To: design. Subject: turbomolecular pump, DN 160 CF

Makers of mass spectrometers and coating laboratories keep asking us for a mid-size turbomolecular pump with its electronics on board. Please design one for 1,500 a year.

**Performance**
- At least 550 l/s for nitrogen at the inlet.
- Below 1e-9 mbar in a baked chamber. The inlet flange sees 120 °C.
- Works against a small diaphragm pump, so up to 10 mbar at the outlet.
- At full speed within 3 minutes.
- Gases are nitrogen, argon, helium and hydrogen, nothing corrosive.

**Fits to**
- Inlet DN 160 CF, outlet DN 25 ISO-KF.
- Frame with four M8 screws on 140 × 90 mm, open from below. The pump stands upright under the chamber.
- Supply 48 V DC, 10 A at most.
- Cooling water 100 l/h, up to 35 °C and 6 bar, in 8 mm hose.
- Customers' cables: one 26-pole D-sub, four M12 and a three-pin DC plug.
- Dry-gas purge on G 1/8. Venting by hand, without tools.

**Limits**
- 260 mm high, 300 × 250 mm in plan, everything included.
- 21 kg, so that two people can lift it into place.
- Parts that wear are changed from outside with the pump still on its chamber, at least three years apart.
- If the rotor fails, nothing leaves the pump.
- Works cost below 4,000 euros.

**What we have**
We are a vacuum-equipment maker with CNC turning and milling up to five axes, grinding, welding, a clean room, leak testing and balancing. Regular suppliers cover castings, forgings, sheet metal, press tools, plastic and rubber moulding, heat treatment, plating, painting, wound composites, circuit boards, cable sets, magnets, motors and bearings.

Tell me what you chose, what it lost against, and what still has to be proved.

## Design

**1. What 550 l/s asks of the rotor**

The flange leaves room for blades 150 mm across. With a root circle of 58 mm, the inlet ring has π/4 × (15.0² − 5.8²) = 150 cm². Nitrogen arrives at about 11.8 l/s per cm², or 1,770 l/s, so the pump must keep 31% of it. That needs tips nearly as fast as the molecules. At 49,200 rpm they run at 820 × π × 0.150 = 386 m/s.

Seven rotor discs alternate with seven stator discs, 1 mm apart. The inlet disc has 14 blades, 15 mm high at 42°, for speed. The lowest discs have 36 blades, 3.5 mm high at 23°, for compression.

**2. Holding 10 mbar**

At 10 mbar a molecule flies only some micrometres between collisions, so blades alone lose their effect. Below them a smooth sleeve of 110 mm drags the gas down twelve grooves outside it, then up twelve inside it. The grooves are 4 mm wide, 2.5 mm deep outside and 1.2 mm inside, with running gaps of 0.35 mm.

Placing the second passage below the first would add its 33 mm of working length: 228 + 33 = 261 mm, over the limit. Folded, the passages also leave room for the motor inside.

The sleeve is carbon fibre. An aluminium one would grow about 0.17 mm from speed alone (2,810 × 278² = 217 MPa, over 72 GPa, times 55 mm). That is half the gap, before heat or a shock takes its share.

**3. One oiled bearing, one dry**

- Two ball bearings would put lubricant beside the inlet, against the 1e-9 mbar target.
- Five-axis active magnetic bearings are clean, but their sensors, coils and amplifiers work against the 4,000 euros.
- I use six pairs of repelling magnet rings at the top and one 608 bearing with ceramic balls on the backing side.

The inner magnets stand 0.3 mm higher than the outer ones, which presses the rotor onto the ball bearing. A nut sets this offset through the inlet. Rubber rings carry the bearing and damp it.

Under a shock, a 7.6 mm pin meets a dry safety bearing of 8 mm bore after 0.2 mm. The magnets have 0.5 mm, the drag sleeve 0.35 mm and the blades 1 mm.

Felts and a wick oil a cone under the bearing. A felt above it catches what is thrown off, and three porous rods lead that back. This felt sits in a 32 mm cup on the bearing's holder, so both leave downward through a 34 mm bore. One as wide as the felts below, 40.5 mm, would be shut in.

The oil nut is bored through for a 3 mm key, which holds the shaft from below while the nut is turned. A socket in the top pin could be reached only through the inlet.

**4. A rotor built from discs**

In a one-piece rotor, the neighbouring disc would block the cutter's way along the sloping blade gaps. Separate 7075-T6 discs are milled in the open and shrunk on a stainless 420 shaft with 0.08 mm interference.

Heating to 150 °C opens a 24 mm bore by 23e-6 × 130 × 24 = 0.07 mm, which isn't enough, so the shaft is also chilled in liquid nitrogen. Its seats step from 25 down to 23 mm, so each hub grips only at the end of the stroke. Set screws in two planes balance the finished rotor.

**5. Stators that go round a finished rotor**

A whole stator ring can't pass the discs, so each is two halves, slid in from the sides. Milling 14 thin bladed halves a pump would cost too much. They are stamped from 0.76 mm aluminium 5052-H32, 6,000 to 9,000 of each kind a year. Turned spacers grip their rims and a wave spring holds the stack.

**6. Steel above, aluminium below**

The inlet's knife edge must bite copper after a bake, so the housing is stainless 304L. In the base, steel would break the mass limit. The base has about 1.5 litres of metal: 4 kg in aluminium 6061, 12 kg in steel, and the pump would weigh about 26 kg. Aluminium also carries the heat better.

An O-ring seals the two well below the inlet. Six M6 screws enter from below, four outside the narrower foot and two through its corners, and leave the drive's side free.

**7. Heat and electronics**

Water runs through a brass block and a copper tube bent round the oil well, so it never touches aluminium. I estimate 17 W/K, so 400 W warm the base by 24 K, to 59 °C with 35 °C water.

Under the pump, the 53 mm deep drive would make 228 + 53 = 281 mm and cover the oil felts. It sits on the side instead, hollowed to fit the housing. Its milled case takes heat from the board through a thermal pad. Four long screws release it closed, and one plug parts the motor leads.

**Making, at 1,500 a year**

- Turned: housing (knife flank ground), base (then milled), spacers, drag parts, bearing parts, ports.
- Turned, then milled on five axes: rotor discs.
- Turned, hardened at the pin and ground: shaft.
- Stamped: stator halves. Die-cut: felts, wick, band.
- Milled from solid: drive case, panel and water block. Bent: cooling tube. Laser-cut: lid.
- Moulded: vent knob.

**Bought**

Motor with sleeved magnet, bearings, magnet rings, carbon sleeve, springs, O-rings, feedthrough, connectors, water fittings, screws, circuit boards and cable sets.

**Assembly**

1. Fit the thermistor, cooler, motor column, feedthrough and outer drag stator to the base.
2. Shrink, bond and balance the rotor, then lower it in.
3. From below, fit the holder with its felt, the bearing, oil nut, plate and rods.
4. Slide in stator halves, alternating with spacers. Add spring and O-ring.
5. Lower the housing with its magnet spider and screw it down.
6. Set the magnet offset; fit the safety bearing and cap.
7. Fit the oil cartridge, band and ports.
8. Fit the motor harness, board, connector panel and lid to the drive case. Push on the motor plug and screw on the closed drive.

**Check against the brief**

| Target | Verdict |
|---|---|
| 550 l/s nitrogen | To be tested; estimate 620 |
| Below 1e-9 mbar, 120 °C bake | To be tested. Hydrogen is the risk: its compression is only about 3,000 |
| 10 mbar backing | To be tested; estimate 12 |
| 3 minutes | To be tested. The rotor stores about 23 kJ: 58 s at 400 W, plus losses |
| 48 V, 10 A | To be tested: 400 / 48 = 8.3 A for the motor and 24 × 0.75 / 48 = 0.4 A for accessories make 8.7 A before the drive's losses. The wires are sized for 9 A, but the controller's program must hold that limit |
| Water | To be tested; fittings rated 10 bar |
| Nitrogen, argon, helium, hydrogen | To be tested, above all argon, which heats the rotor most. None of them corrodes the pump |
| Flanges, M8 pattern, cables, purge | Met |
| Venting by hand | Met, by a knob |
| 260 mm high | Met: 228 |
| 300 × 250 mm | Met: 256 × 226, over screw heads and outlet |
| 21 kg | Met on paper: 17.4 kg rated, about 18.4 kg by summing the pieces |
| Service from outside | Met for the three felts and the wick in the bottom cover. Missed for the bearing and the felt above it: they leave the same way, but then nothing holds the rotor up. The magnets press it down, and the discs have only 1 mm before they touch the stators, so the pump comes off its chamber. A way to hold the rotor up meanwhile, which never touches it at speed, has to be worked out. The new bearing must be shimmed to put the rotor back at its old height, because the magnet offset can be set only through the inlet. The shims come with the bearing and go under its lower rubber ring, until a depth gauge through the oil nut, in the shaft's socket, reads as before. Shims can only raise the rotor, so spare bearings must be picked narrower than those fitted at the works |
| Three years between services | To be tested; I expect four |
| Rotor failure contained | Missed so far: the inlet is open between the spider's arms, so splinters could reach the chamber. A splinter screen, which isn't in the model yet, must be added and its loss taken off the 620 l/s. The rest is to be tested, including the torque on the six M6 screws, which must be worked out first |
| 4,000 euros | Not costed: suppliers' prices and our own hours must be added up before release. Served by the passive magnets, single ball bearing and stamped stators |

**What stays open**

- The rotor must stay below 90 °C, where the shrink fits near their limit and the magnet preload falls from about 87 to 36 N. The drive must stop the motor before that, by the motor's lasting power as well as the thermistors in base and winding, which don't touch the rotor. Tests that measure the rotor itself, during a bake and under gas load, must set the limits.
- The thin stators don't stand a full inrush of air, so they must be stiffened or the inrush throttled. That they stand venting by the screw isn't shown: their bending under it has to be worked out. The containment test must include a full inrush at full speed.
- The inlet blade roots carry an estimated 236 MPa. 7075-T6 yields at about 500 MPa cold, but fatigue over the starts and creep at 90 °C still need their sums.
- The drive's controller still needs its program.

The model below doesn't yet have a splinter screen or a way to hold the rotor up while its bearing is changed, and the rotor's heat limit has to go into the controller's program. All three hold up the release, as do the open points above.

design.py (build123d, millimetres) builds the pieces and their assembly, and ends with product, the parts list, where each made piece names the folder of its shop programs. Its other words: bodies: what moves as one, the first standing still; joins: how the copies of a body hold; joints: a tree, each at 0 in the pose drawn; after: joints that move first; holds_by: the pair that keeps a setting, or hand, or load; stops: copies that meet at the end of a range; order: each copy with the way it comes from, and how far; show: about six seconds of the product at work; comes_out: pulls right out; along: threaded on before the wire is fixed; yearly: how many are made in a year; spec: the ratings, loads, sizes and flows of such a product; harnesses: wires and cables with their ends, holds and runs, cut to length; tolerances: datums, sizes and fits that matter, by piece. Part 1 of 3:

FILE: design.py
import math

from build123d import *


# Screws: pitch, clearance hole and counterbore by size; size and depth of the tapped holes
PITCH, CLEARANCE, COUNTERBORE = {2.5: 0.45, 3: 0.5, 4: 0.7, 6: 1, 8: 1.25}, {2.5: 2.9, 3: 3.4, 4: 4.5, 6: 6.6}, {4: 8, 6: 11}
BOLT_TAP, COLUMN_TAP, HOLDER_TAP, COVER_TAP, FEED_TAP = (6, 13.5), (4, 9.5), (3, 7), (3, 9), (3, 8)
CASE_TAP, LID_TAP, BOARD_TAP, PANEL_TAP, COOLER_TAP, MOUNT_TAP = (4, 8.5), (3, 9), (3, 6.5), (2.5, 7), (4, 10), (8, 16)

# Inlet flange, DN 160 CF
CF_D, CF_T = 202.5, 22
CF_HOLES, CF_HOLE_D, CF_CIRCLE, CF_FIRST_HOLE = 20, 8.4, 181, 9
CF_RECESS_D, CF_FLOOR = 171.4, 1.2
KNIFE_D, KNIFE_DEPTH, KNIFE_ANGLE, KNIFE_BACK = 166.1, 0.65, 20, 0.2
KNIFE_FLANK = (CF_RECESS_D - KNIFE_D) / 2 * math.tan(math.radians(KNIFE_ANGLE))
LEAK_SLOT_W = 3.175

# Housing; heights from its foot, but the bolts' seat from the floor
HOUSING_H, BODY_D, BARREL_D, NECK_D = 150, 214, 184, 162
SKIRT_TOP, BARREL_FOOT, BARREL_TOP, NECK_FOOT = 19.5, 72, 99, 113.5
VALLEYS, VALLEY_R, RIB_RADII = [(102.5, 29), (97, 53)], 3, (25, 21, 17)
INLET_D, LIP_D, LIP_Z, LIP_T = 152, 147, 132, 3
FOOT_BORE, STACK_BORE, STACK_SHOULDER = 176, 166, 102.3  # the shoulder stops the stator stack after 0.3 of lift
HOLLOW = [(88, 12), (96, 26), (96, 41), (89, 51), (89, 62), (83, 72)]  # the wall follows the ribs
BOLTS, BOLT_CIRCLE, BOLT_SPAN, BOLT_SEAT = 6, 196, 280, 64.5

# Base; heights from the floor
BASE_H, FOOT_D, RING_Z = 78, 184, 57.5
FOOT_FLAT, RING_FLAT = 106, 120  # ways that the flats beside the drive face
RECESS_W, RECESS_H, RECESS_Y = 82, 18, -56.5
MOUNTS = (140, 90)  # four holes in the underside anchor the pump or take its feet
SPIGOT_D, SPIGOT_H, SEAL_Z, POCKET_D, POCKET_Z = 175.93, 10, 80.5, 160, 48
ROOM_D, ROOM_Z, HOLDER_D, HOLDER_Z, WELL_D = 62, 37, 34, 24, 50
PORT_Z, OUTLET_OFFSET, PURGE_ANGLE, VENT_Z, VENT_ANGLE = 35.5, 22, -90, 68.5, -60
OUTLET_D, OUTLET_DEPTH, PURGE_D, PURGE_DEPTH, LEAD_D, LEAD_DEPTH = 20.5, 61, 7, 65, 12, 66
STOW_D, STOW_DEPTH = 20, 52  # behind the feedthrough, for the slack with which its leads are soldered outside the base
PROBE_D, PROBE_L, PROBE_R, PROBE_ANGLE = 3, 10, 26.5, 158  # thermistor beside the bearing's seat
SPOT_D, SPOT_DEPTH, PORT_SEAL_D, SEAL_DEPTH, PORT_DEPTH, PURGE_CORE, VENT_CORE = 15.5, 0.5, 13.4, 1.15, 14, 17, 28
G18, G18_PITCH, G18_CORE = 9.73, 0.907, 8.8  # G 1/8
G14, G14_PITCH, G14_CORE = 13.16, 1.337, 11.8  # G 1/4
BAND_W, BAND_T = 20, 0.2

# Cooler: a brass block behind the fittings leads the water through a copper tube round the oil well
WATER_X, WATER_Z, COOLER_H = 24, 9, 16
COOLER_L, COOLER_W, COOLER_ROOM, COOLER_ROOM_R, COOLER_SCREWS, COOLER_SEAT = 112, 24, (122, 25), 5, 24, 4.5
WATER_DEPTH, WATER_THREAD, CROSS_Y, CROSS_D, CROSS_TAP, PLUG_L, DRILL_TIP = 14, 7.5, 12, 7, (8, 11), 8, 118
TUBE_D, TUBE_BORE, TUBE_R, TUBE_SOCKET, TUBE_GROOVE = 8, 6, 44, 7, 8.2
TUBE_LEG = TUBE_SOCKET - RECESS_Y - COOLER_W

# Outlet stub, DN 25 ISO-KF; plug and vent screw
KF_D, KF_RIM, KF_TAPER, KF_GROOVE_D, KF_GROOVE_DEPTH, KF_BOSS_D = 40, 3, 15, 26.2, 2.5, 20.5
STUB_L, STUB_D, STUB_COLLAR_D = 32, 26, 29
KF_ROOT = STUB_L - KF_RIM - (KF_D - STUB_D) / 2 * math.tan(math.radians(KF_TAPER))
STUB_THREAD, STUB_PITCH, STUB_TAIL, STUB_TAPPED, STUB_BORE, STUB_STEP, STUB_SEAL_D = 22, 1.5, 14, 17, 16, 19, 25.6  # a stud as long as ISO 9974's
STUB_KEY, KEY_Z, KEY_L = 10, 6, 8  # hexagon socket that screws it in
COLLAR_D, PLUG_HEX, PLUG_COLLAR, PLUG_H = 15, 13, 4, 11
TAIL_L, RELIEF_D, RELIEF_W = 12, 8.2, 2
STEM_D, KNOB_Z, KNOB_D, KNOB_H, LOBES, LOBE_DEPTH = 12, 11, 27, 9.5, 8, 1.6
KNURL_D, KNURL_L, KNOB_WALL, VENT_BORE, VENT_HOLE = 7, 6.5, 2.5, 2.5, 1.5

# Bladed stages; the rotor turns clockwise, seen from the inlet
TIP_D, HUB_D, SHRINK, GAP = 150, 44, 0.08, 1
SEATS, SEAT_CONE = {"drag": 25, "lower": 24.5, "middle": 24, "upper": 23.5, "inlet": 23}, 1  # stepped, so that each hub grips only at the end of its way
ROTORS = {"lower": (3.5, 36, 23, 54, 0.8), "middle": (5, 36, 28, 46, 0.8), "upper": (7, 28, 34, 35, 0.9), "inlet": (15, 14, 42, 29, 0.8)}  # height, blades, slope, root radius, thickness at the tip
BLADE_TAPER = {"inlet": 1}  # the wide blades are so much thicker at the root, against their twist at speed
INLET_CROWN = 3  # the hub stands above its blades, clear of their pull, and keeps its grip on the top magnet rings
STATORS = {"lower": (3.5, 20, 18, 54), "middle": (4.5, 18, 22, 46), "upper": (6, 20, 33, 34)}  # height, blades in a half, slope, root radius
STAGES = ["lower", "lower", "middle", "middle", "upper", "upper"]  # under the inlet stage
SHEET, BLADE_WEB, BLADE_NECK, BLADE_SLIT, BLADE_END, STATOR_RING = 0.76, 1.4, 2.2, 1, 74.5, 4  # each web widens to its neck at the rim
NEST_D, NEST_H, SPACER_LIP, SPACER_D = 160, 1.5, 1.6, 165.8
BLEEDS, BLEED_D, BLEED_Z = 4, 5, 4.5  # through these the middle stages pump the hollow behind the spacers
BALANCE_HOLES, BALANCE_TAP, BALANCE_CIRCLES = 12, (3, 4), {"drag": 52, "inlet": 44}  # set screws in these two planes balance the built-up rotor
STAGE_H = {kind: ROTORS[kind][0] + STATORS[kind][0] + 2 * GAP for kind in STATORS}
INLET_H = INLET_CROWN + ROTORS["inlet"][0] + STATORS[STAGES[-1]][0] + 2 * GAP

# Drag stages
DRAG_Z, DRAG_HUB_H, DRAG_WEB, DRAG_BOSS_D = 91, 8, 4, 60  # the boss under the thin web keeps its grip on the shaft at speed
APRON_BORE, APRON_DROP, WEB_R = 102, 4, 2.3  # the hub's thin apron swells into the sleeve at speed
SLEEVE_D, SLEEVE_BORE, SLEEVE_Z, SLEEVE_STOP, DRAG_GAP = 110, 106, 52, 1, 0.35
STARTS, LEAD, GROOVE_W, OUTER_GROOVE, INNER_GROOVE = 12, 78, 4, 2.5, 1.2  # shallower toward the outlet: together they hold 12 mbar
DRAG_TUBE_D, DRAG_PILOT, DRAG_MOUTH = 125, 3, 6
COLUMN_H, COLUMN_SPIGOT, COLUMN_LIP, COLUMN_BORE, COLUMN_SEAT, COLUMN_STEP = 40, 4, 3, 29, 17, (97, 3)
GAS_CIRCLE, GAS_D, GAS_SPREAD, GAS_ANGLE, GAS_Z = 80, 14, 13, -140, 38
STAGE_Z = [DRAG_Z + DRAG_HUB_H + sum(STAGE_H[kind] for kind in STAGES[:i]) for i in range(len(STAGES) + 1)]

# Shaft, motor and ball bearing
BEARING_Z, BEARING_BORE, BEARING_D, BEARING_W = 26, 8, 22, 7  # size 608
MOTOR_D, MOTOR_BORE, MOTOR_L = 54, 25.5, 40
MAGNET_SLEEVE_D, MAGNET_D, MAGNET_BORE, MAGNET_Z, MAGNET_L = 24, 22, 14, 50, 30
SHOULDER_D, SHOULDER_L, SHAFT_COLLAR_D, SHAFT_COLLAR_H, SEAT_TOP, PIN_D, SHAFT_TAIL = 12, 11, 28, 3, 175.5, 7.6, 16
DRIP_D, DRIP_Z, DRIP_W = 11, 4.5, 1.6  # this groove throws the oil off above the bearing
TAIL_KEY, TAIL_KEY_L = 3, 4  # hexagon socket in the lower end that holds the rotor while its nut is turned
JOURNAL_D, JOURNAL_L, SHAFT_RELIEF_Z, ROOT_R = 8.008, 6.5, -8.5, 0.5  # m5 in the bearing
CONE_L, CONE_TIP_D, NUT_FLATS, NUT_FLAT_L, NUT_DEPTH = 14, 8, 7, 4, 10.5
NUT_BORE = 3.8  # lets the key through to the shaft
FLANGE_D, FLANGE_T, HOLDER_H, HOLDER_BORE, HOLDER_LIP_D, HOLDER_CIRCLE, DAMPER_GAP = 48, 3, 12.5, 22.3, 15, 40, 1.2
COVER_D, COVER_T, COVER_Z, COVER_CIRCLE, CUP_BORE, CUP_H, COVER_SEAL_Z = 74, 4, 4.5, 62, 40, 13, 5
JACK_THREAD = 4  # two screws in these holes push the cover out
FELT_D, FELT_BORE, FELT_T, WICK_T, WICK_W, WICK_GAP = 40.5, 18, 4, 2, 4, 7.4  # the felts are tight in their cups, and the cone presses the wick's tongues aside
CATCHER_D, CATCHER_ROOF, CATCHER_HOLE = 32, 1.5, 13  # roofs a cup on the holder, whose felt takes up the oil above the bearing and leaves with it
ROD_D, ROD_L, ROD_HOLE, ROD_CIRCLE = 2.5, 19, 2.7, 29.2  # capillary rods lead that oil back to the felts below
SHAFT_Z, MOTOR_Z = BEARING_Z + BEARING_W, POCKET_Z + COLUMN_H - COLUMN_LIP - MOTOR_L
SEAT_SPANS = list(zip(SEATS.values(), [DRAG_Z, *STAGE_Z[::2]], [*STAGE_Z[::2], SEAT_TOP]))

# Magnet bearing and spider
CAP_D, CAP_T, CAP_CIRCLE, CAP_ANGLE = 32, 4, 22, 30
CAP_RELIEF_D, CAP_RELIEF = 12, 1
RINGS, RING_H, RING_SEAT_Z = 6, 2.5, 181  # like poles face each other
RING_OFFSET = 0.3  # the inner rings stand higher: they bear on their nut, and press the rotor on its ball bearing with 87 N cold and 36 N at 90 C
OUTER_RING, INNER_RING, TIGHT = (32, 24), (23, 15), 0.1  # interference of the outer rings, the spider and the knob
SPIDER_T, SPIDER_HUB_D, ARM_W, ARM_ANGLE, WINDOW_R = 8, 38, 6, -60, 5
POST_L, POST_THREAD, POST_PITCH, POST_RELIEF = 33.5, 16, 0.75, 1.3
POST_BORE, POST_MOUTH = 8.2, 1.5  # it centres the rotor's pin before the magnet rings meet
ADJUSTER_D, ADJUSTER_H, ADJUSTER_BOSS, ADJUSTER_CIRCLE = 50, 5, (18, 1.5), 44  # a pin turns it through the spider's windows
ADJUSTER_LOCKS = 12  # the tips of the cap's screws lock it in two of these holes
SAFETY_BORE, SAFETY_D, SAFETY_W = 8, 16, 5  # size 688
WASHER_H, SHIM_T, CLIP_T, CLIP_GROOVE = 2, 0.5, 1, 14.3  # DIN 471 15 x 1
SPIDER_Z = BASE_H + LIP_Z
INNER_Z = RING_SEAT_Z + RING_OFFSET
CLIP_Z = INNER_Z - WASHER_H - SHIM_T - CLIP_T
POST_THREAD_Z = INNER_Z + RINGS * RING_H + 0.5 - SPIDER_Z

# Drive; the panel's places are from its middle
DRIVE_W, DRIVE_L, DRIVE_H, DRIVE_Z, PANEL_T, PANEL_INSET, PANEL_EDGE = 53, 140, 134, 69, 10, 4, 0.4
SCALLOP, SCALLOP_R = [(108, 71), (108, 104), (100, 136)], 7  # radius at a height: the hollow that hugs the housing
SOCKETS, SOCKET_D, SOCKET_L, SOCKET_HEX = [(-11, 48), (13, 48), (13, 20.5), (13, -7)], 14, 9.5, 17
SOCKET_FLANGE, SOCKET_FLATS, SOCKET_SEAT, SOCKET_SEAT_DEPTH = 18, 16, (16.2, 19), 1  # the flats lie in seats behind the panel
DSUB_AT, DSUB_SCREWS, DSUB_SHELL, DSUB_INSERT, DSUB_CUT_OUT = (-11, 10), 33.3, (24.66, 7.9), (23.86, 7.1), (28.8, 11.4)  # D-sub, shell size A, mounted from behind
INLET_AT, INLET_BARREL, INLET_L, INLET_NECK, INLET_COLLAR, INLET_BORE, INLET_SCREWS = (6.5, -40), 17.5, 12, 16, 6, 13.6, 20
LAMP_AT = (20.5, 32.5)
LAMP_ROOM = (8, 3)  # in the case, for the lamp's solder joints
PANEL_FACE, PANEL_ROOM, PANEL_ROOM_R = 2.5, (48, 118), 5
ROOM, ROOM_CORNER, ROOM_R, CORNER_R, FLOOR_H, SUMP, SUMP_Y, SUMP_H = (118, 114), 12, 9, 7, 20, (80, 54), -29, 8
LID, LID_T, LID_PLAY, LID_SCREWS = (124, 120), 1.9, 0.3, (113, 109)
MOUTH, MOUTH_DEPTH, FEED_WINDOW, FEED_SCREWS, FEED_SEAL_D, FEED_SEAL_DEPTH = (40, 110), 10, (46, 34), 32, 24.8, 1.5
CASE_SCREWS, CASE_SCREWS_Y, PILLAR_D, PILLAR_L = (96, 36), -30, 8, 35  # long screws through lid and pillars hold the closed drive on the base
BOARD, BOARD_CORNER, BOARD_T, BOARD_SCREWS, BOARD_GAP = (108, 106), 18, 1.6, (94, 64), 3
PAD, PAD_AT = (72, 22), (0, 15)
FRONT_BOARD, FRONT_BOARD_Y, FRONT_BOARD_Z = (46, 80), 16, -8
PILLAR_Z = DRIVE_W - LID_T - PILLAR_L

# Wiring
FEED_FLANGE, FEED_T, FEED_SPIGOT, FEED_CUP, FEED_PIN_L = (40, 28), 3, 3, 4, 7  # its pins end in solder cups inside
FEED_CIRCLE, PHASE_PIN_D, SENSOR_PIN_D = 10, 1.6, 1  # the unlike pins key the plug
MOTOR_PLUG_D, MOTOR_PLUG_H, BOOT_D, BOOT_L, BOOT_Z, BOOT_ANGLE = 16, 16, 8, 12, 11, 60  # the board behind it keeps it on its pins
WINDOW_EDGE, INLET_ROOM = 1, (12, 4)  # chamfers where the motor harness slides; room for the supply leads to bend
P_CLIP_D, P_CLIP_W, P_CLIP_T, P_CLIP_GAP, P_CLIP_BEND, P_CLIP_HOLE, P_CLIP_SCREW, P_CLIP_END = 5, 10, 1.2, 0.2, 1, 4.4, 10.5, 15.5
P_CLIP_AT, P_CLIP_THREAD, P_CLIP_WASHER = (-35, -32), 4, (9, 4.3, 0.8)  # in the sump, below the board's notch
SUPPLY_AT, PHASES_AT, SENSORS_AT, LINK_AT, FRONT_LINK_AT = (33, -44.5), (0, -8), (-14, -18), (44.5, 4), (-8, 27)  # headers on the boards
MOTOR_LEADS_R, INLET_CUP_Z = 25, -11  # where the stator's leads and the supply leads start
NECK_Z, DAB_ASIDE, COIL_Z, COIL_PITCH, COIL_TURNS, STATOR_COIL_R, PROBE_COIL_R = -57, (-5, 0, -3), -48, 22, 1.5, 7.5, 9  # in the base, from the feedthrough's seat
SUMP_LOOP, LINK_BOW = [(23, -15, 14), (35, -32, 13), (20, -50, 13), (-20, -50, 12)], [(36, 25, 40), (35, 10, 45)]  # ways that the slack is led in the case
FORK_AT, FORK_WAY, TIE_AT = (-31, -12, 35), [-0.8, -0.6, 0], (52, -43.8, 34)
FREE = {"dab": 16, "probe coil": 95, "stator coil": 110, "loop": 130, "fork": 36, "phases": 42, "sensors": 30, "tie": 20, "supply": 36, "link": 65}  # free lengths of the runs
POWER_WIRE, STATOR_WIRE, SIGNAL_WIRE = "AWG16 PTFE", "AWG18 PTFE", "AWG26 PTFE"
RUN_UP_AMPS, ACCESSORY_AMPS, SIGNAL_AMPS, SENSOR_AMPS = 9, 0.75, 0.01, 0.001
# Nets and their wires' colours, from pin 1 on
PHASES = [("U", "brown"), ("V", "yellow"), ("W", "blue")]
SENSORS = [("MOTOR_HEAT", "white"), ("GND", "grey"), ("BASE_HEAT", "green"), ("GND", "violet")]
LINK = [("+24V", "red"), ("GND", "black"), ("TX", "yellow"), ("RX", "green"), ("SEND", "blue"), ("ACC_A", "orange"), ("ACC_B", "brown"), ("START", "violet"), ("LAMP", "grey"), ("AT_SPEED", "white"), ("NO_FAULT", "pink")]

UP, DOWN, FLIP = (Align.CENTER, Align.CENTER, Align.MIN), (Align.CENTER, Align.CENTER, Align.MAX), Rot(180, 0, 0)


def polar(radius, angle):
    return radius * math.cos(math.radians(angle)), radius * math.sin(math.radians(angle))


def at(z):
    return Pos(0, 0, z)


def radial(angle, radius, z, aside=0):
    """A place that faces out from the pump's axis, with its y upward."""
    return Rot(0, 0, angle + 90) * Pos(aside, -radius, z) * Rot(90, 0, 0)


def corners(size):
    return [(x * size[0] / 2, y * size[1] / 2) for x in (-1, 1) for y in (-1, 1)]


def section(*points):
    """Half the section of a round piece: (r, z), (r, z, chamfer) or (r, z, -fillet)."""
    with BuildSketch() as half:
        Polygon(*[p[:2] for p in points], align=None)
        for r, z, size in (p for p in points if len(p) > 2):
            (chamfer if size > 0 else fillet)(half.vertices().sort_by_distance((r, z, 0))[0], abs(size))
    return Plane.XZ * half.face()


def ring(outside, bore, height, edge=0):
    ends = [(d / 2, z, edge)[:3 if edge else 2] for d, z in ((bore, 0), (outside, 0), (outside, height), (bore, height))]
    with BuildPart() as part:
        revolve(section(*ends), Axis.Z)
    return part.part


def drilled(d, depth, thread=None, thread_depth=0, tip=140):
    """A hole down from z = 0 that ends in the drill's point, and its thread."""
    mouth = [(thread / 2, -thread_depth), (thread / 2, 0)] if thread else []
    return revolve(section((0, 0), (0, -depth - d / 2 * math.tan(math.radians(90 - tip / 2))), (d / 2, -depth), (d / 2, -thread_depth), *mouth), Axis.Z, mode=Mode.PRIVATE)


def tapped(size, depth):
    return drilled(size - PITCH[size], depth + 3 * PITCH[size], size, depth)


BOLT_SPOTS = [polar(BOLT_CIRCLE / 2, BOLT_SPAN * (i / (BOLTS - 1) - 0.5)) for i in range(BOLTS)]
GAS_SPOTS = [polar(GAS_CIRCLE / 2, GAS_ANGLE + side) for side in (-GAS_SPREAD, GAS_SPREAD)]
COLUMN_SPOTS = [polar(GAS_CIRCLE / 2, GAS_ANGLE + 60 + 120 * i) for i in range(3)]
HOLDER_SPOTS = [polar(HOLDER_CIRCLE / 2, 120 * i) for i in range(3)]
ROD_SPOTS = [polar(ROD_CIRCLE / 2, 60 + 120 * i) for i in range(3)]
PROBE_SPOT = polar(PROBE_R, PROBE_ANGLE)
COVER_SPOTS = [polar(COVER_CIRCLE / 2, 45 + 90 * i) for i in range(4)]
JACK_SPOTS = [polar(COVER_CIRCLE / 2, 180 * i) for i in range(2)]
COOLER_SPOTS = [(side * COOLER_SCREWS / 2, COOLER_W / 2) for side in (-1, 1)]
BALANCE_SPOTS = {kind: [polar(d / 2, 360 * i / BALANCE_HOLES) for i in range(BALANCE_HOLES)] for kind, d in BALANCE_CIRCLES.items()}
ADJUSTER_SPOTS = [*[polar(ADJUSTER_CIRCLE / 2, 60 * i) for i in range(6)], *[polar(CAP_CIRCLE / 2, CAP_ANGLE + 360 * i / ADJUSTER_LOCKS) for i in range(ADJUSTER_LOCKS)]]
CAP_SPOTS = [polar(CAP_CIRCLE / 2, CAP_ANGLE + 180 * i) for i in range(2)]
PANEL_SPOTS = corners((DRIVE_W - 2 * PANEL_INSET, DRIVE_H - 2 * PANEL_INSET))
CASE_SPOTS = [(x, y + CASE_SCREWS_Y) for x, y in corners(CASE_SCREWS)]
FEED_SPOTS = [(-FEED_SCREWS / 2, 0), (FEED_SCREWS / 2, 0)]
PIN_SPOTS = [*[polar(FEED_CIRCLE / 2, 150 - 60 * i) for i in range(6)], (0, 0)]  # three phases, then two thermistors
P_CLIP_SPOT = (P_CLIP_AT[0] + P_CLIP_SCREW, P_CLIP_AT[1])
NOTCH_SPOT = (P_CLIP_AT[0], CASE_SPOTS[1][1])  # one pillar's notch runs on to here, for the motor harness
OUTLET = radial(-FOOT_FLAT, FOOT_D / 2, PORT_Z, -OUTLET_OFFSET)
PURGE = radial(PURGE_ANGLE, FOOT_D / 2 - SPOT_DEPTH, PORT_Z)
VENT = radial(VENT_ANGLE, BODY_D / 2 - SPOT_DEPTH, VENT_Z)
FEED = radial(180, FOOT_D / 2, PORT_Z)
COOLER = Pos(0, RECESS_Y, WATER_Z)
COOLER_PORTS = [Pos(side * WATER_X, 0) * Rot(90, 0, 0) for side in (-1, 1)]
COOLER_ENDS = [Pos(side * COOLER_L / 2, CROSS_Y) * Rot(0, 90 * side, 0) for side in (-1, 1)]
COOLER_SOCKETS = [Pos(side * TUBE_R, COOLER_W) * Rot(-90, 0, 0) for side in (-1, 1)]
WATER = [COOLER * place for place in COOLER_PORTS]
SIDE = radial(180, FOOT_D / 2, DRIVE_Z, -PANEL_T / 2)
PANEL = radial(-90, DRIVE_L / 2, DRIVE_Z, -(FOOT_D + DRIVE_W) / 2)
CASE_END = SIDE.inverse() * PANEL * at(-PANEL_T)


def make_housing():
    tip, back = HOUSING_H - KNIFE_DEPTH, HOUSING_H - CF_T
    crests = [(BODY_D / 2, SKIRT_TOP), *VALLEYS, (BARREL_D / 2, BARREL_FOOT)]
    with BuildPart() as housing:
        with BuildSketch(Plane.XZ) as wall:
            with BuildLine():
                for start, end, radius in zip(crests, crests[1:], RIB_RADII):
                    RadiusArc(start, end, -radius)
                Polyline(crests[-1], (BARREL_D / 2, BARREL_TOP), (NECK_D / 2, NECK_FOOT), (NECK_D / 2, back), (CF_D / 2, back), (CF_D / 2, HOUSING_H),
                         (CF_RECESS_D / 2, HOUSING_H), (CF_RECESS_D / 2, tip - KNIFE_FLANK), (KNIFE_D / 2, tip), (KNIFE_D / 2 - KNIFE_BACK, HOUSING_H - CF_FLOOR),
                         (INLET_D / 2, HOUSING_H - CF_FLOOR), (INLET_D / 2, LIP_Z + LIP_T), (LIP_D / 2, LIP_Z + LIP_T), (LIP_D / 2, LIP_Z), (INLET_D / 2, LIP_Z),
                         (INLET_D / 2, STACK_SHOULDER), (STACK_BORE / 2, STACK_SHOULDER), *HOLLOW[::-1], (FOOT_BORE / 2, 2.5), (FOOT_BORE / 2 + 0.9, 0), (BODY_D / 2, 0), crests[0])
            make_face()
            for spot in (*VALLEYS, (NECK_D / 2, NECK_FOOT)):
                fillet(wall.vertices().sort_by_distance(spot)[0], VALLEY_R)
            for spot in ((BODY_D / 2, 0), (CF_D / 2, HOUSING_H), (LIP_D / 2, LIP_Z), (INLET_D / 2, STACK_SHOULDER)):
                chamfer(wall.vertices().sort_by_distance(spot)[0], 0.5)
        revolve(axis=Axis.Z)
        with Locations((0, 0, HOUSING_H)):
            with PolarLocations(CF_CIRCLE / 2, CF_HOLES, CF_FIRST_HOLE):
                Hole(CF_HOLE_D / 2, CF_T + 1)
            with PolarLocations(CF_RECESS_D / 2 - 1, 2, 90):
                Box(CF_D / 4, LEAK_SLOT_W, CF_FLOOR, align=(Align.MIN, Align.CENTER, Align.MAX), mode=Mode.SUBTRACT)
        with Locations(*[Pos(*spot) * FLIP for spot in BOLT_SPOTS]):
            add(tapped(*BOLT_TAP), mode=Mode.SUBTRACT)
    return housing.part


def base_outline(radius, flat):
    """A circle with two flats that run out to the drive's face."""
    x, y = polar(radius, flat)
    corner = (radius + FOOT_D / 2 * math.cos(math.radians(flat))) / math.sin(math.radians(flat))
    with BuildSketch() as outline:
        with BuildLine():
            ThreePointArc((x, -y), (radius, 0), (x, y))
            Polyline((x, y), (-FOOT_D / 2, corner), (-FOOT_D / 2, -corner), (x, -y))
        make_face()
    return outline.sketch


def gas_slot():
    """It leads from the column's gas holes down to the outlet."""
    with BuildSketch() as slot:
        SlotArc(ThreePointArc(GAS_SPOTS[0], polar(GAS_CIRCLE / 2, GAS_ANGLE), GAS_SPOTS[1], mode=Mode.PRIVATE), GAS_D)
    return slot.sketch


def port(depth):
    """A G 1/8 port with its spot face and the seat of its O-ring."""
    with BuildPart() as cutter:
        Cylinder(SPOT_D / 2, 2, align=UP)
        Cylinder(PORT_SEAL_D / 2, SEAL_DEPTH, align=DOWN)
        add(drilled(G18_CORE, depth, G18, PORT_DEPTH))
    return cutter.part


def tube_path():
    with BuildLine() as path:
        Line((TUBE_R, -TUBE_LEG), (TUBE_R, 0))
        CenterArc((0, 0), TUBE_R, 0, 180)
        Line((-TUBE_R, 0), (-TUBE_R, -TUBE_LEG))
    return path.wire()


def cooler_room():
    return Pos(0, RECESS_Y + COOLER_W / 2) * RectangleRounded(*COOLER_ROOM, COOLER_ROOM_R)


def make_base():
    seat, top, room = SPIGOT_D / 2, BASE_H + SPIGOT_H, cooler_room()
    with BuildPart() as base:
        extrude(base_outline(FOOT_D / 2, FOOT_FLAT), RING_Z)
        extrude(Pos(0, 0, RING_Z) * base_outline(BODY_D / 2, RING_FLAT), BASE_H - RING_Z)
        revolve(section((0, BASE_H), (seat, BASE_H), (seat, SEAL_Z), (seat - 2.25, SEAL_Z), (seat - 2.25, SEAL_Z + 4), (seat, SEAL_Z + 4), (seat, top, 1), (0, top)), Axis.Z)
        revolve(section((0, 0), (COVER_D / 2 + 0.2, 0), (COVER_D / 2 + 0.2, COVER_Z), (WELL_D / 2 + 0.5, COVER_Z), (WELL_D / 2, COVER_Z + 1.5), (WELL_D / 2, HOLDER_Z), (HOLDER_D / 2, HOLDER_Z, 0.6),
                        (HOLDER_D / 2, ROOM_Z), (ROOM_D / 2, ROOM_Z), (ROOM_D / 2, POCKET_Z, 0.6),
                        (POCKET_D / 2, POCKET_Z), (POCKET_D / 2, top - 0.6), (POCKET_D / 2 + 0.6, top), (0, top)), Axis.Z, mode=Mode.SUBTRACT)
        with Locations((0, RECESS_Y, 0)):
            Box(RECESS_W, FOOT_D / 2, RECESS_H, align=(Align.CENTER, Align.MAX, Align.MIN), mode=Mode.SUBTRACT)
        extrude(room, RECESS_H, mode=Mode.SUBTRACT)
        with BuildSketch(Plane.XZ.offset(TUBE_LEG)), Locations((TUBE_R, 0)):
            SlotCenterToCenter(2 * WATER_Z, TUBE_GROOVE, rotation=90)
        sweep(path=tube_path(), mode=Mode.SUBTRACT)
        extrude(Pos(0, 0, GAS_Z) * gas_slot(), POCKET_Z - GAS_Z, mode=Mode.SUBTRACT)
        with Locations(OUTLET):
            Cylinder(STUB_SEAL_D / 2, SEAL_DEPTH, align=DOWN, mode=Mode.SUBTRACT)
            add(drilled(OUTLET_D, OUTLET_DEPTH, STUB_THREAD, STUB_TAPPED), mode=Mode.SUBTRACT)
        with Locations(PURGE):
            add([port(PURGE_CORE), drilled(PURGE_D, PURGE_DEPTH)], mode=Mode.SUBTRACT)
        with Locations(VENT):
            add(port(VENT_CORE), mode=Mode.SUBTRACT)
        with Locations((*PROBE_SPOT, ROOM_Z)):
            add(drilled(PROBE_D + 0.2, PROBE_L), mode=Mode.SUBTRACT)
        with Locations(FEED):
            Cylinder(FEED_SEAL_D / 2, FEED_SEAL_DEPTH, align=DOWN, mode=Mode.SUBTRACT)
            add([drilled(STOW_D, STOW_DEPTH), drilled(LEAD_D, LEAD_DEPTH)], mode=Mode.SUBTRACT)
            with Locations(*FEED_SPOTS):
                add(tapped(*FEED_TAP), mode=Mode.SUBTRACT)
        with Locations(*[SIDE * Pos(*spot) for spot in CASE_SPOTS]):
            add(tapped(*CASE_TAP), mode=Mode.SUBTRACT)
        with Locations(*[(*spot, BOLT_SEAT) for spot in BOLT_SPOTS]):
            Cylinder(COUNTERBORE[6] / 2, BOLT_SEAT, align=DOWN, mode=Mode.SUBTRACT)
            Cylinder(CLEARANCE[6] / 2, BASE_H - BOLT_SEAT, align=UP, mode=Mode.SUBTRACT)
        with Locations(*[(*spot, POCKET_Z) for spot in COLUMN_SPOTS]):
            add(tapped(*COLUMN_TAP), mode=Mode.SUBTRACT)
        for spots, z, tap in ((HOLDER_SPOTS, HOLDER_Z, HOLDER_TAP), (COVER_SPOTS, COVER_Z, COVER_TAP), (corners(MOUNTS), 0, MOUNT_TAP), ([(x, y + RECESS_Y) for x, y in COOLER_SPOTS], RECESS_H, COOLER_TAP)):
            with Locations(*[Pos(*spot, z) * FLIP for spot in spots]):
                add(tapped(*tap), mode=Mode.SUBTRACT)
    return base.part


def make_cooler():
    top = RECESS_H - WATER_Z
    with BuildPart() as cooler:
        with Locations((0, COOLER_W / 2, top)):
            Box(COOLER_L, COOLER_W, COOLER_H, align=DOWN)
        with Locations(COOLER.inverse() * at(COVER_Z + 0.5)):
            Cylinder(COVER_D / 2 + 1, COVER_Z, align=DOWN, mode=Mode.SUBTRACT)
        with Locations(*COOLER_PORTS):
            add(drilled(G18_CORE, WATER_DEPTH, G18, WATER_THREAD, DRILL_TIP), mode=Mode.SUBTRACT)
        with Locations(*COOLER_ENDS):
            add(drilled(CROSS_D, COOLER_L / 2 - WATER_X, *CROSS_TAP, DRILL_TIP), mode=Mode.SUBTRACT)
        with Locations(*COOLER_SOCKETS):
            add([drilled(TUBE_BORE, COOLER_W - CROSS_Y, tip=DRILL_TIP), drilled(TUBE_D + 0.1, TUBE_SOCKET, tip=DRILL_TIP)], mode=Mode.SUBTRACT)
        with Locations(*[Pos(*spot, top - COOLER_H) * FLIP for spot in COOLER_SPOTS]):
            CounterBoreHole(CLEARANCE[4] / 2, COUNTERBORE[4] / 2, COOLER_SEAT, COOLER_H)
    return cooler.part


def make_cooling_tube():
    with BuildPart() as tube:
        with BuildSketch(Plane.XZ.offset(TUBE_LEG)), Locations((TUBE_R, 0)):
            Circle(TUBE_D / 2)
            Circle(TUBE_BORE / 2, mode=Mode.SUBTRACT)
        sweep(path=tube_path())
    return tube.part


def make_band():
    with BuildPart() as band:
        with BuildSketch():
            add(base_outline(BODY_D / 2 + BAND_T, RING_FLAT))
            add(base_outline(BODY_D / 2, RING_FLAT), mode=Mode.SUBTRACT)
            with Locations((1 - FOOT_D / 2, 0)):
                Rectangle(2, BODY_D, align=(Align.MAX, Align.CENTER), mode=Mode.SUBTRACT)
        extrude(amount=BAND_W)
        with BuildSketch(Plane(Pos(0, 0, -RING_Z) * VENT)):
            with Locations((0, BAND_W / 2)):
                SlotCenterToCenter(BAND_W, SPOT_D, rotation=90)
        extrude(amount=2, mode=Mode.SUBTRACT)
    return band.part


def make_outlet_stub():
    with BuildPart() as stub:
        revolve(section((STUB_BORE / 2, -STUB_TAIL), (STUB_THREAD / 2, -STUB_TAIL, 1.1), (STUB_THREAD / 2, -3.15), (STUB_THREAD / 2 - 1.1, -3.15), (STUB_THREAD / 2 - 1.1, 0),
                        (STUB_COLLAR_D / 2, 0), (STUB_COLLAR_D / 2, 3), (STUB_D / 2, 3), (STUB_D / 2, KF_ROOT), (KF_D / 2, STUB_L - KF_RIM), (KF_D / 2, STUB_L, 0.3),
                        (G14 / 2, STUB_L), (G14 / 2, STUB_STEP), (G14_CORE / 2, STUB_STEP), (G14_CORE / 2, KEY_Z + KEY_L), (STUB_KEY / 2 - 1, KEY_Z + KEY_L), (STUB_KEY / 2 - 1, KEY_Z), (STUB_BORE / 2, KEY_Z)), Axis.Z)
        with BuildSketch(Plane.XY.offset(KEY_Z)):
            RegularPolygon(STUB_KEY / 2, 6, major_radius=False)
        extrude(amount=KEY_L, mode=Mode.SUBTRACT)
        with Locations((0, 0, STUB_L - KF_GROOVE_DEPTH)):
            add(ring(KF_GROOVE_D, KF_BOSS_D, KF_GROOVE_DEPTH), mode=Mode.SUBTRACT)
    return stub.part


PORT_TAIL = [(0, -TAIL_L), (G18 / 2, -TAIL_L, 0.7), (G18 / 2, -RELIEF_W), (RELIEF_D / 2, -RELIEF_W), (RELIEF_D / 2, 0), (COLLAR_D / 2, 0)]


def make_purge_plug():
    with BuildPart() as plug:
        revolve(section(*PORT_TAIL, (COLLAR_D / 2, PLUG_H, 0.8), (0, PLUG_H)), Axis.Z)
        with BuildSketch(Plane.XY.offset(PLUG_COLLAR)):
            Circle(COLLAR_D)
            RegularPolygon(PLUG_HEX / 2, 6, major_radius=False, mode=Mode.SUBTRACT)
        extrude(amount=PLUG_H, mode=Mode.SUBTRACT)
    return plug.part


def make_vent_stem():
    top = KNOB_Z + KNURL_L
    with BuildPart() as stem:
        revolve(section(*PORT_TAIL, (COLLAR_D / 2, 2), (STEM_D / 2, 2), (STEM_D / 2, KNOB_Z), (KNURL_D / 2, KNOB_Z), (KNURL_D / 2, top, 0.3), (0, top)), Axis.Z)
        with Locations(Pos(0, 0, -TAIL_L) * FLIP):
            add(drilled(VENT_BORE, TAIL_L), mode=Mode.SUBTRACT)
        with Locations((0, 0, -RELIEF_W / 2)):
            Cylinder(VENT_HOLE / 2, G18, rotation=(0, 90, 0), mode=Mode.SUBTRACT)
    return stem.part


def make_vent_knob():
    with BuildPart() as knob:
        for z, draft in ((0, 0), (KNOB_H, 0.2)):
            with BuildSketch(Plane.XY.offset(z)) as lobes:
                Circle(KNOB_D / 2 - draft)
                with PolarLocations(KNOB_D / 2 - LOBE_DEPTH + 6, LOBES, 180 / LOBES):
                    Circle(6 + draft, mode=Mode.SUBTRACT)
                fillet(lobes.vertices(), 2)
        loft(ruled=True)
        revolve(section((KNOB_D / 2 - 2.3, KNOB_H), (KNOB_D / 2, KNOB_H - 1.5), (KNOB_D / 2, KNOB_H)), Axis.Z, mode=Mode.SUBTRACT)
        rim = KNOB_D / 2 - LOBE_DEPTH - KNOB_WALL + 0.5
        revolve(section((STEM_D / 2, 0), (rim, 0), (rim - 0.2, KNOB_H - KNOB_WALL, -0.8), (STEM_D / 2 + 0.2, KNOB_H - KNOB_WALL, -0.8)), Axis.Z, mode=Mode.SUBTRACT)
        Cylinder((KNURL_D - TIGHT) / 2, KNURL_L + 0.5, align=UP, mode=Mode.SUBTRACT)
    return knob.part


def make_shaft():
    magnet, collar, seat_top, top = [z - SHAFT_Z for z in (MAGNET_Z + MAGNET_L, DRAG_Z, SEAT_TOP, SPIDER_Z)]
    journal, shoulder, core = JOURNAL_D / 2, SHOULDER_D / 2, MAGNET_BORE / 2 - 0.02
    seats = [((d + SHRINK) / 2, z - SHAFT_Z) for d, low, high in SEAT_SPANS for z in (low, high - SEAT_CONE)]
    with BuildPart() as shaft:
        revolve(section((0, -SHAFT_TAIL), (3, -SHAFT_TAIL, 0.7), (3, SHAFT_RELIEF_Z), (2.3, SHAFT_RELIEF_Z), (2.3, -JOURNAL_L), (journal, -JOURNAL_L, 0.3), (journal, 0),
                        (shoulder, 0), (shoulder, DRIP_Z), (DRIP_D / 2, DRIP_Z), (DRIP_D / 2, DRIP_Z + DRIP_W), (shoulder, DRIP_Z + DRIP_W), (shoulder, SHOULDER_L),
                        (core, SHOULDER_L, 0.5), (core, magnet, -ROOT_R), (MAGNET_SLEEVE_D / 2, magnet), (MAGNET_SLEEVE_D / 2, collar - SHAFT_COLLAR_H, -ROOT_R), (SHAFT_COLLAR_D / 2, collar - SHAFT_COLLAR_H),
                        (SHAFT_COLLAR_D / 2, collar), (*seats[0], -ROOT_R), *seats[1:], (seats[-1][0] - SEAT_CONE, seat_top), (PIN_D / 2, seat_top, -ROOT_R), (PIN_D / 2, top, 0.5), (0, top)), Axis.Z)
        with Locations(Pos(0, 0, -SHAFT_TAIL) * FLIP):
            add(drilled(TAIL_KEY, TAIL_KEY_L + 1), mode=Mode.SUBTRACT)
        with BuildSketch(Plane.XY.offset(-SHAFT_TAIL)):
            RegularPolygon(TAIL_KEY / 2, 6, major_radius=False)
        extrude(amount=TAIL_KEY_L, mode=Mode.SUBTRACT)
    return shaft.part


def disc_section(kind):
    height = ROTORS[kind][0]
    under = STATORS.get(kind, STATORS[STAGES[-1]])[0] + 2 * GAP
    top, hub, seat = under + height, HUB_D / 2, SEATS[kind] / 2
    crown = [(seat, top, 0.5)]
    if kind == "inlet":
        hub, step, bore = ROTORS[kind][3] - 1, RING_SEAT_Z - STAGE_Z[-1], (OUTER_RING[0] - TIGHT) / 2
        crown = [(hub, top), (hub, INLET_H, 0.3), (bore, INLET_H, 0.3), (bore, step), (bore - 3, step), (bore - 3, SEAT_TOP - STAGE_Z[-1]), (seat, SEAT_TOP - STAGE_Z[-1])]
    return section((seat, 0, 0.6), (hub, 0), (hub, under), (TIP_D / 2, under), (TIP_D / 2, top), *crown)


def blade_gap(kind):
    """The room between two blades, a vee with a round root: its place, with z along the slope, its outline and the root's radius."""
    height, blades, slope, root, thickness = ROTORS[kind]
    slope, half = math.radians(slope), math.pi / blades
    way = Vector(0, -math.cos(slope), math.sin(slope) * math.cos(half)).normalized()
    lean = math.atan(BLADE_TAPER.get(kind, 0) / (TIP_D - 2 * root))
    sine = math.sin(math.asin(math.sin(slope) * math.sin(half)) + lean)
    apex = (thickness * math.cos(lean) + TIP_D * math.sin(lean)) / 2 / sine
    flare = math.tan(math.asin(sine)) * (TIP_D / 2 + 5 - apex)
    middle = disc_section(kind).edges().sort_by(Axis.X)[-1].center().Z
    return Plane((0, 0, middle), x_dir=(1, 0, 0), z_dir=way), [(apex, 0), (TIP_D / 2 + 5, -flare), (TIP_D / 2 + 5, flare)], (root - apex) * sine / (1 - sine)


def rotor_disc(kind):
    place, vee, radius = blade_gap(kind)
    height, blades, slope = ROTORS[kind][:3]
    with BuildPart() as gap:
        with BuildSketch(place) as outline:
            Polygon(*vee, align=None)
            fillet(outline.vertices().sort_by(Axis.X)[0], radius)
        extrude(amount=2 * height / math.sin(math.radians(slope)) + 10, both=True)
        with Locations(place.origin):
            Box(2 * TIP_D, 2 * TIP_D, height + 0.2, mode=Mode.INTERSECT)
    with BuildPart() as disc:
        revolve(disc_section(kind), Axis.Z)
        with PolarLocations(0, blades):
            add(gap.part, mode=Mode.SUBTRACT)
    return disc.part


def make_inlet_disc():
    with BuildPart() as disc:
        add(rotor_disc("inlet"))
        with Locations(*[(*spot, INLET_H) for spot in BALANCE_SPOTS["inlet"]]):
            add(tapped(*BALANCE_TAP), mode=Mode.SUBTRACT)
    return disc.part


def make_upper_disc():
    return rotor_disc("upper")


def make_middle_disc():
    return rotor_disc("middle")


def make_lower_disc():
    return rotor_disc("lower")


def stator_blade(kind):
    """One blade in the flat, beside a web along x: the pitch, its window, its tab and the length of its bend."""
    height, blades, slope, root = STATORS[kind]
    pitch = 178 / blades

    def outline(margin):
        start, end, a = root + margin, BLADE_END + BLADE_SLIT - margin, math.radians(pitch)
        far = [(x, x * math.tan(a) - (web - BLADE_WEB / 2 + margin) / math.cos(a)) for x, web in ((end, BLADE_NECK), (start, BLADE_WEB))]
        return [(end, BLADE_WEB / 2), *far, (start, BLADE_WEB / 2)]

    return pitch, outline(0), outline(BLADE_SLIT), math.radians(slope) * 1.38 * SHEET


def stator_half(kind):
    height, blades, slope, root = STATORS[kind]
    pitch, window, tab, bend = stator_blade(kind)
    hinge = Axis((0, BLADE_WEB / 2, 2 * SHEET), (1, 0, 0))
    with BuildPart() as blade:
        with BuildSketch():
            Polygon(*[(x, max(y - bend, BLADE_WEB / 2)) for x, y in tab], align=None)
        leaf = extrude(amount=SHEET, mode=Mode.PRIVATE)
        add(leaf.rotate(hinge, slope))
        revolve(leaf.faces().sort_by(Axis.Y)[0], hinge, slope)
    with BuildPart() as half:
        with BuildSketch():
            Circle(NEST_D / 2 - 0.1)
            Circle(root - STATOR_RING, mode=Mode.SUBTRACT)
            split(bisect_by=Plane.ZX.offset(0.1))
            with PolarLocations(0, blades, 1, 178):
                Polygon(*window, align=None, mode=Mode.SUBTRACT)
        extrude(amount=SHEET)
        with PolarLocations(0, blades, 1, 178):
            add(blade.part)
    return half.part


def make_upper_stator():
    return stator_half("upper")


def make_middle_stator():
    return stator_half("middle")


def make_lower_stator():
    return stator_half("lower")


def nest(top):
    """The stepped top of a spacer, which takes a stator's rim and the next spacer."""
    return [(SPACER_D / 2, top - NEST_H, 0.3), (NEST_D / 2, top - NEST_H), (NEST_D / 2, top, 0.2), (TIP_D / 2 + GAP, top)]


def spacer(kind):
    with BuildPart() as part:
        revolve(section((TIP_D / 2 + GAP, 0), (NEST_D / 2 + 0.08, 0), (NEST_D / 2 + 0.08, -SPACER_LIP, 0.3), (SPACER_D / 2, -SPACER_LIP), *nest(STAGE_H[kind] - SHEET)), Axis.Z)
    return part.part


def make_upper_spacer():
    return spacer("upper")


def make_middle_spacer():
    with BuildPart() as part:
        add(spacer("middle"))
        with Locations(*[radial(360 * i / BLEEDS, SPACER_D / 2, BLEED_Z) for i in range(BLEEDS)]):
            Hole(BLEED_D / 2, 10)
    return part.part


def make_lower_spacer():
    return spacer("lower")


def make_drag_hub():
    bore, seat, web, step = SEATS["drag"] / 2, (SLEEVE_BORE + SHRINK) / 2, DRAG_HUB_H - DRAG_WEB, DRAG_HUB_H - SLEEVE_STOP
    with BuildPart() as hub:
        revolve(section((bore, 0, 0.6), (DRAG_BOSS_D / 2, 0), (DRAG_BOSS_D / 2, web, -WEB_R), (APRON_BORE / 2, web, -WEB_R), (APRON_BORE / 2, -APRON_DROP), (seat, -APRON_DROP, 0.5),
                        (seat, step), (SLEEVE_D / 2, step), (SLEEVE_D / 2, DRAG_HUB_H), (bore, DRAG_HUB_H, 0.5)), Axis.Z)
        with Locations(*[Pos(*spot) * FLIP for spot in BALANCE_SPOTS["drag"]]):
            add(tapped(*BALANCE_TAP), mode=Mode.SUBTRACT)
    return hub.part


def drag_groove(r0, r1, bottom, top, left):
    with BuildPart() as groove:
        path = Helix(LEAD, top - bottom + GROOVE_W + 2, r0, (0, 0, bottom - GROOVE_W - 1), lefthand=left, mode=Mode.PRIVATE)
        z = bottom - GROOVE_W - 1
        sweep(section((r0, z), (r1, z), (r1, z + GROOVE_W), (r0, z + GROOVE_W)), path, is_frenet=True)
    return groove.part


def drag_stator_section():
    top, foot = STAGE_Z[0] + GAP - BASE_H - SPIGOT_H, SLEEVE_Z - BASE_H - SPIGOT_H
    bore, pilot = SLEEVE_D / 2 + DRAG_GAP, POCKET_D / 2 - 0.03
    return section((bore, foot), (DRAG_TUBE_D / 2, foot, 0.5), (DRAG_TUBE_D / 2, -DRAG_PILOT), (pilot, -DRAG_PILOT, 0.5), (pilot, 0), (SPACER_D / 2, 0, 0.3), *nest(top),
                   (bore + OUTER_GROOVE + 1, top - DRAG_MOUTH), (bore, top - DRAG_MOUTH))


def make_drag_stator():
    blank, bore = drag_stator_section(), SLEEVE_D / 2 + DRAG_GAP
    box = blank.bounding_box()
    with BuildPart() as stator:
        revolve(blank, Axis.Z)
        with PolarLocations(0, STARTS, 180 / STARTS):
            add(drag_groove(bore - 1, bore + OUTER_GROOVE, box.min.Z, box.max.Z - DRAG_MOUTH, left=False), mode=Mode.SUBTRACT)
    return stator.part

def column_section():
    outside, spigot, crown, step = SLEEVE_BORE / 2 - DRAG_GAP, ROOM_D / 2 - 0.02, COLUMN_STEP[0] / 2, COLUMN_H - COLUMN_STEP[1]
    return section((MOTOR_D / 2, -COLUMN_SPIGOT, 0.5), (spigot, -COLUMN_SPIGOT, 0.5), (spigot, 0), (outside, 0), (outside, step), (crown, step), (crown, COLUMN_H), (COLUMN_BORE / 2, COLUMN_H),
                   (COLUMN_BORE / 2, COLUMN_H - COLUMN_LIP), (MOTOR_D / 2, COLUMN_H - COLUMN_LIP))


def make_motor_column():
    outside = SLEEVE_BORE / 2 - DRAG_GAP
    with BuildPart() as column:
        revolve(column_section(), Axis.Z)
        with PolarLocations(0, STARTS):
            add(drag_groove(outside - INNER_GROOVE, outside + 1, 0, COLUMN_H, left=True), mode=Mode.SUBTRACT)
        with Locations((0, 0, COLUMN_H)):
            with Locations(*GAS_SPOTS):
                Hole(GAS_D / 2, COLUMN_H)
            with Locations(*COLUMN_SPOTS):
                CounterBoreHole(CLEARANCE[4] / 2, COUNTERBORE[4] / 2, COLUMN_H - COLUMN_SEAT, COLUMN_H)
    return column.part


def make_bearing_holder():
    pilot, bore, middle = HOLDER_D / 2 - 0.015, HOLDER_BORE / 2, BEARING_Z + BEARING_W / 2 - HOLDER_Z
    lip, groove = SHAFT_Z + DAMPER_GAP - HOLDER_Z, BEARING_D / 2 + 1.55
    cup, rim, top = CATCHER_D / 2, HOLDER_D / 2 - 0.1, HOLDER_H + FELT_T + CATCHER_ROOF
    with BuildPart() as holder:
        revolve(section((bore, -FLANGE_T, 0.5), (FLANGE_D / 2, -FLANGE_T), (FLANGE_D / 2, 0, 0.5), (pilot, 0), (pilot, HOLDER_H), (rim, HOLDER_H), (rim, top, 0.3), (cup, top), (cup, HOLDER_H), (HOLDER_LIP_D / 2, HOLDER_H), (HOLDER_LIP_D / 2, lip),
                        (bore, lip), (bore, middle + 1.325), (groove, middle + 1.325), (groove, middle - 1.325), (bore, middle - 1.325)), Axis.Z)
        with Locations(*HOLDER_SPOTS):
            Hole(CLEARANCE[3] / 2, FLANGE_T)
        with Locations(*[(*spot, HOLDER_H) for spot in ROD_SPOTS]):
            Hole(ROD_HOLE / 2, HOLDER_H + FLANGE_T)
    return holder.part


def make_oil_catcher():
    return ring(CATCHER_D + SHRINK, CATCHER_HOLE, CATCHER_ROOF, 0.2)


def make_catcher_felt():
    return ring(CATCHER_D + 0.5, FELT_BORE, FELT_T)


def countersunk(size):
    """The seat of an ISO 10642 screw, down from z = 0."""
    rim, hole = 1.12 * size, CLEARANCE[size] / 2
    return revolve(section((0, 0), (0, -20), (hole, -20), (hole, hole - rim), (rim, 0)), Axis.Z, mode=Mode.PRIVATE)


def make_bearing_plate():
    boss, top = HOLDER_BORE / 2 - 0.1, BEARING_Z - DAMPER_GAP - HOLDER_Z + FLANGE_T
    with BuildPart() as plate:
        revolve(section((HOLDER_LIP_D / 2, -FLANGE_T), (FLANGE_D / 2, -FLANGE_T), (FLANGE_D / 2, 0), (boss, 0), (boss, top, 0.2), (HOLDER_LIP_D / 2, top)), Axis.Z)
        with Locations(*[Pos(*spot, -FLANGE_T) * FLIP for spot in HOLDER_SPOTS]):
            add(countersunk(3), mode=Mode.SUBTRACT)
        with Locations(*ROD_SPOTS):
            Hole(ROD_HOLE / 2, FLANGE_T)
    return plate.part


def make_oil_nut():
    foot = -CONE_L - NUT_FLAT_L
    with BuildPart() as nut:
        revolve(section((0, foot), (CONE_TIP_D / 2, foot, 0.3), (CONE_TIP_D / 2, -CONE_L), (SHOULDER_D / 2, 0), (0, 0)), Axis.Z)
        add(drilled(5, NUT_DEPTH + 2.5, 6, NUT_DEPTH), mode=Mode.SUBTRACT)
        Cylinder(NUT_BORE / 2, 3 * CONE_L, mode=Mode.SUBTRACT)
        with Locations((0, 0, foot)), PolarLocations(NUT_FLATS / 2, 2):
            Box(2, CONE_TIP_D, NUT_FLAT_L, align=(Align.MIN, Align.CENTER, Align.MIN), mode=Mode.SUBTRACT)
    return nut.part


def make_bottom_cover():
    cup = WELL_D / 2 - 0.05
    with BuildPart() as cover:
        revolve(section((0, -COVER_T), (COVER_D / 2, -COVER_T, 0.5), (COVER_D / 2, 0, 0.5), (cup, 0), (cup, COVER_SEAL_Z), (cup - 1.45, COVER_SEAL_Z), (cup - 1.45, COVER_SEAL_Z + 2.65),
                        (cup, COVER_SEAL_Z + 2.65), (cup, CUP_H, 0.8), (CUP_BORE / 2, CUP_H, 0.5), (CUP_BORE / 2, 0), (0, 0)), Axis.Z)
        with Locations(*[Pos(*spot, -COVER_T) * FLIP for spot in COVER_SPOTS]):
            add(countersunk(3), mode=Mode.SUBTRACT)
        with Locations(*JACK_SPOTS):
            Hole(JACK_THREAD / 2, COVER_T)
    return cover.part


def make_oil_felt():
    return ring(FELT_D, FELT_BORE, FELT_T)


def make_wick():
    with BuildPart() as wick:
        with BuildSketch():
            Circle(FELT_D / 2)
            Circle(FELT_BORE / 2, mode=Mode.SUBTRACT)
            with PolarLocations(WICK_GAP / 2, 2):
                Rectangle(FELT_BORE / 2, WICK_W, align=(Align.MIN, Align.CENTER))
        extrude(amount=WICK_T)
    return wick.part


def spider_window():
    with BuildSketch() as window:
        Circle(LIP_D / 2)
        Circle(SPIDER_HUB_D / 2, mode=Mode.SUBTRACT)
        with PolarLocations(0, 3, ARM_ANGLE):
            Rectangle(LIP_D, ARM_W, align=(Align.MIN, Align.CENTER), mode=Mode.SUBTRACT)
        fillet(window.vertices(), WINDOW_R)
    return window.sketch


def make_spider():
    post, rim, clip = INNER_RING[1] / 2 - 0.025, (INLET_D + TIGHT) / 2, CLIP_Z - SPIDER_Z
    with BuildPart() as spider:
        revolve(section((POST_BORE / 2, -POST_L, POST_MOUTH), (post, -POST_L, 0.3), (post, clip), (CLIP_GROOVE / 2, clip), (CLIP_GROOVE / 2, clip + 1.1), (post, clip + 1.1), (post, POST_THREAD_Z),
                        (POST_THREAD / 2, POST_THREAD_Z, 0.25), (POST_THREAD / 2, -SPIDER_T - POST_RELIEF), (post, -SPIDER_T - POST_RELIEF), (post, -SPIDER_T),
                        (rim, -SPIDER_T), (rim, 0, 0.6), (SAFETY_D / 2, 0, 0.3), (SAFETY_D / 2, -SAFETY_W),
                        (CAP_RELIEF_D / 2, -SAFETY_W), (CAP_RELIEF_D / 2, -SAFETY_W - CAP_RELIEF), (POST_BORE / 2, -SAFETY_W - CAP_RELIEF)), Axis.Z)
        extrude(spider_window(), -SPIDER_T, mode=Mode.SUBTRACT)
        with Locations(*CAP_SPOTS):
            Hole(1.5, SPIDER_T)
    return spider.part


def make_bearing_cap():
    with BuildPart() as cap:
        revolve(section((0, CAP_RELIEF), (CAP_RELIEF_D / 2, CAP_RELIEF), (CAP_RELIEF_D / 2, 0), (CAP_D / 2, 0), (CAP_D / 2, CAP_T, 0.5), (0, CAP_T)), Axis.Z)
        with Locations(*[(*spot, CAP_T) for spot in CAP_SPOTS]):
            add(countersunk(3), mode=Mode.SUBTRACT)
    return cap.part
